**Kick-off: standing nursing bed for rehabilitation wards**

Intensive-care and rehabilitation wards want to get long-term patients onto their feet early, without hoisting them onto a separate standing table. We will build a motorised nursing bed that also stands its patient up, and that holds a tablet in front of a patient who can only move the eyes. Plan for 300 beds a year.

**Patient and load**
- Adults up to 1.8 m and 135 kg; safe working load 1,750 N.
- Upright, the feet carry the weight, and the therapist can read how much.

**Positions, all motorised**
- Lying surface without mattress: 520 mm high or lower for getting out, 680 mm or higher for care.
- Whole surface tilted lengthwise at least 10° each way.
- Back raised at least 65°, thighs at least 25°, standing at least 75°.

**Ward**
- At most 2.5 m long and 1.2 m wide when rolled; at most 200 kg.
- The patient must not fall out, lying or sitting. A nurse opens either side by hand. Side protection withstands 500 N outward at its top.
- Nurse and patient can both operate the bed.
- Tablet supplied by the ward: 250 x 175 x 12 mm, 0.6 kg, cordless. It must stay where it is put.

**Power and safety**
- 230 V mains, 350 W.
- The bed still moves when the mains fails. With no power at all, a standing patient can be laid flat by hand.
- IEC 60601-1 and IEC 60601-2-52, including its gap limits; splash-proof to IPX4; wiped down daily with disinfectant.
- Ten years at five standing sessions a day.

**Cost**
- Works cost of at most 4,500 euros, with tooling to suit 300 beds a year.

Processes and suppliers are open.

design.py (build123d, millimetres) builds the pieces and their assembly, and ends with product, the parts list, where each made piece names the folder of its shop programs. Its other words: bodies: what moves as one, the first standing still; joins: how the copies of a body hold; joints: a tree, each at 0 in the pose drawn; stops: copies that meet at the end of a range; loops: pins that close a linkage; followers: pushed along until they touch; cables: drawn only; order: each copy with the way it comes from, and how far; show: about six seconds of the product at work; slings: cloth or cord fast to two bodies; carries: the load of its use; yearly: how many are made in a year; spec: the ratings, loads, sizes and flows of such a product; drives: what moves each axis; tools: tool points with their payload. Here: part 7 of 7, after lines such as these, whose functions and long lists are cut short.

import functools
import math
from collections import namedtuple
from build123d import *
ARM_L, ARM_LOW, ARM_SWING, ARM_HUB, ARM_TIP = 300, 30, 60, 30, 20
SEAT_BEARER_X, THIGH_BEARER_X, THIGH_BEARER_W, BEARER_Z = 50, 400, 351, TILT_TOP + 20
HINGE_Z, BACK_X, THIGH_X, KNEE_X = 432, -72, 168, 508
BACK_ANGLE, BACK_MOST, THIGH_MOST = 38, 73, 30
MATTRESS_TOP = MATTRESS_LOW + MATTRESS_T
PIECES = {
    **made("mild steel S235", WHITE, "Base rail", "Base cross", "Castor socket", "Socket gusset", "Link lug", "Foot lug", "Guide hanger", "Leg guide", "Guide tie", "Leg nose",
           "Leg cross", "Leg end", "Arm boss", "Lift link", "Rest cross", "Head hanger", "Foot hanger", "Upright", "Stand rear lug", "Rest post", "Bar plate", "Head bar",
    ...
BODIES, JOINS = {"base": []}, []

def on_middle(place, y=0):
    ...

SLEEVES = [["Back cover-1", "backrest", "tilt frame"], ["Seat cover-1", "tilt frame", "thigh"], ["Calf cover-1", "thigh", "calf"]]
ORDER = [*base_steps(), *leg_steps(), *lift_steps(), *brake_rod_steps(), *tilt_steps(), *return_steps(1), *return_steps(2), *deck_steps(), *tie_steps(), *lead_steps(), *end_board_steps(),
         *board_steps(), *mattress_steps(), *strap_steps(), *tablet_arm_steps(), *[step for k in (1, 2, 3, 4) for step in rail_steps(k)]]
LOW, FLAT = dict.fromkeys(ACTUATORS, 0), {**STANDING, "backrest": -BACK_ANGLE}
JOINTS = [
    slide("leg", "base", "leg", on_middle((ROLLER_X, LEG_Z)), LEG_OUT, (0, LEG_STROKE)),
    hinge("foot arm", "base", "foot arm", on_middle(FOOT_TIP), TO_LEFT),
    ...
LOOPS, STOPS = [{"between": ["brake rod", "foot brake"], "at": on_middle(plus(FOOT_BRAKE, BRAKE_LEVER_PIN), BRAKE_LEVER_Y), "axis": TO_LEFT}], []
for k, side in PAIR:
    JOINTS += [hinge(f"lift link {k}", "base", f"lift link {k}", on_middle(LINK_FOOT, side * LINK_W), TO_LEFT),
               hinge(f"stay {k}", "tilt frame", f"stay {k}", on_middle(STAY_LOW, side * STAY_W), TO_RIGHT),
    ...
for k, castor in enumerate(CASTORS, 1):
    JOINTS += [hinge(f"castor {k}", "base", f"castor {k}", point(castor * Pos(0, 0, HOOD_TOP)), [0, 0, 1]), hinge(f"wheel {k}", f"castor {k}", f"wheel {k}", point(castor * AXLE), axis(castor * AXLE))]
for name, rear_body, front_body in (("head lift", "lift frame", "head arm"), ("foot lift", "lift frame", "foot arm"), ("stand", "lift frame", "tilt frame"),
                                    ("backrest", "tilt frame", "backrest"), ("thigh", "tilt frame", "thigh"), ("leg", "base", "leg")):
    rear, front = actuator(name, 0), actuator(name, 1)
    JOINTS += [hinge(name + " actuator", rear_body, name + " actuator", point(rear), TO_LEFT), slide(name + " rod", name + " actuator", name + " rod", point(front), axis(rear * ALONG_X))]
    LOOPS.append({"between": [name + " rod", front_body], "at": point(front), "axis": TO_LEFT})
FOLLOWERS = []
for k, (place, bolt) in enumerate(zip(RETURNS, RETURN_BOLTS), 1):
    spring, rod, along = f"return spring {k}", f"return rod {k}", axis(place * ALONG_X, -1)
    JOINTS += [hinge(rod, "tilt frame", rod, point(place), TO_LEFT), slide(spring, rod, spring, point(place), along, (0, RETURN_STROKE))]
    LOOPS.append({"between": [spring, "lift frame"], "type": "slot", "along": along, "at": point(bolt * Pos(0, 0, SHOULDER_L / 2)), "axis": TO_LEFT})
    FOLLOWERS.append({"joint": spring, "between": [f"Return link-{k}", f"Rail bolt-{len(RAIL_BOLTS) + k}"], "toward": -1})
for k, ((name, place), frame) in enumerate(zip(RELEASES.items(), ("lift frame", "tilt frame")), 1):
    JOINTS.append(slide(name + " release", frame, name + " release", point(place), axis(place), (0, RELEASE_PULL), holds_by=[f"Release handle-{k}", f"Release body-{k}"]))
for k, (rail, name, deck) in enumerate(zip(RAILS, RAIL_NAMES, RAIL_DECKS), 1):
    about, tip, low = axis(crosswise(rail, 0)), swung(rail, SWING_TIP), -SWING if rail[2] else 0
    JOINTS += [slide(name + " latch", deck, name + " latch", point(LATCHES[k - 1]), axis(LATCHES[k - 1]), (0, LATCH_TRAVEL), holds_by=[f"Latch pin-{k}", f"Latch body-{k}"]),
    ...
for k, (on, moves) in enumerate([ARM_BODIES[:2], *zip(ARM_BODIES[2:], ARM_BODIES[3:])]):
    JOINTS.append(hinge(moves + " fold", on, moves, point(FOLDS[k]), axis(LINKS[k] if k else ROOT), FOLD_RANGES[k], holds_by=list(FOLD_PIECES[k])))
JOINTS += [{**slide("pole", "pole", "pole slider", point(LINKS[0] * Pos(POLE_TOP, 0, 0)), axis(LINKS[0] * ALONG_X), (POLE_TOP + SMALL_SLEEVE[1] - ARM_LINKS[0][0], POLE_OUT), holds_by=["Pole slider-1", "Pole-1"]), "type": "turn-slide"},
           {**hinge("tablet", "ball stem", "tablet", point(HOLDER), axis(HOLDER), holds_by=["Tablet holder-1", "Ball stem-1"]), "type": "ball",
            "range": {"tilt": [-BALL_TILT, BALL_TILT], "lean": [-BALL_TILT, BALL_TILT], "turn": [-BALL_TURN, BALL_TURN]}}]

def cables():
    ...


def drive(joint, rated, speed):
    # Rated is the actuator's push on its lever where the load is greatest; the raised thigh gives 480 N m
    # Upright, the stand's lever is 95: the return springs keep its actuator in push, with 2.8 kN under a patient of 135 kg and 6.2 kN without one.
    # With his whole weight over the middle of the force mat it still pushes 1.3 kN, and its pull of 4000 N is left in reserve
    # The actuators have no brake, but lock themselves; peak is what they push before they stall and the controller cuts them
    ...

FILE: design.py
product = {
    "name": "Smart standing nursing bed",
    "yearly": 300,
    "pieces": PIECES,
    "bodies": BODIES,
    "joins": JOINS,  # the pivot bolts in tapped holes, the stop screws and the bracket screws go in with threadlocker
    "joints": JOINTS,
    "loops": LOOPS,
    "stops": STOPS,
    "followers": FOLLOWERS,
    "drives": [drive("head lift", 920, 1.5), drive("foot lift", 905, 1.5), drive("stand", 1500, 1.1), drive("backrest", 580, 2.5), drive("thigh", 670, 2.5), drive("leg", 6000, 5)],
    "tools": [{"on": "Seat cover-1", "at": on_middle((SEAT_BEARER_X, HINGE_Z + MATTRESS_TOP)), "payload_kg": 135}],
    "slings": SLEEVES,
    # Rails: 230 V mains, 2 A, at the supply's fused inlet; 27.6 V, 12.7 A from the supply (plug 8), which charges the two batteries with up to 0.33 A (plug 7, 10 A fuse in their link);
    # they take over through a switch that cuts them off at 21 V. Either feeds the board's 15 A fuse; 5 V, 1 A from the board's converter for logic, potentiometers and bus.
    # The motors lie behind a shunt and relay K13, which the controller closes only while a key is held; the stop button (plug 9) cuts the coils of K13 and of all reversing relays.
    # Actuators, 4 A each and two at most at once, each on a pair of 10 A relays: backrest plug 1, stand 2, leg 3, thigh 4, foot lift 5, head lift 6. Each one's potentiometer, on the same
    # cable, gives its true position; the stand runs only while both lifts read top and the leg reads out, and a pulled plug reads as a fault.
    # RS-485 with its supply: right keypads and junction box plug 10, screen 11, force mat 12, left keypads 13. The tablet has its own cell and a radio link to the screen.
    # Each of the board's plugs but the batteries' is led out to a keyed socket in a cover's side, where its cable plugs in.
    # Off mains the controller turns the batteries' switch off after a minute without a key, screen and all; any key turns it on again through the bus's wake line.
    "cables": cables(),
    "order": ORDER,
    "show": [{"move": {**LOW, "backrest": 30, "thigh": 25}, "seconds": 1}, {"move": {**LOW, "backrest": -BACK_ANGLE, "head lift": ARM_SWING}, "seconds": 1.3},
             {"move": {**LOW, **FLAT}, "seconds": 0.9}, {"move": {**LOW, **FLAT, "stand": 80}, "seconds": 1.8}],
    "carries": [{"on": ["Back board-1", "Seat board-1", "Thigh board-1", "Calf board-1"], "newtons": 1750}],
    "spec": {"size": [2220, 1050, None], "grams": 155000, "volts": 230, "watts": 350},
}
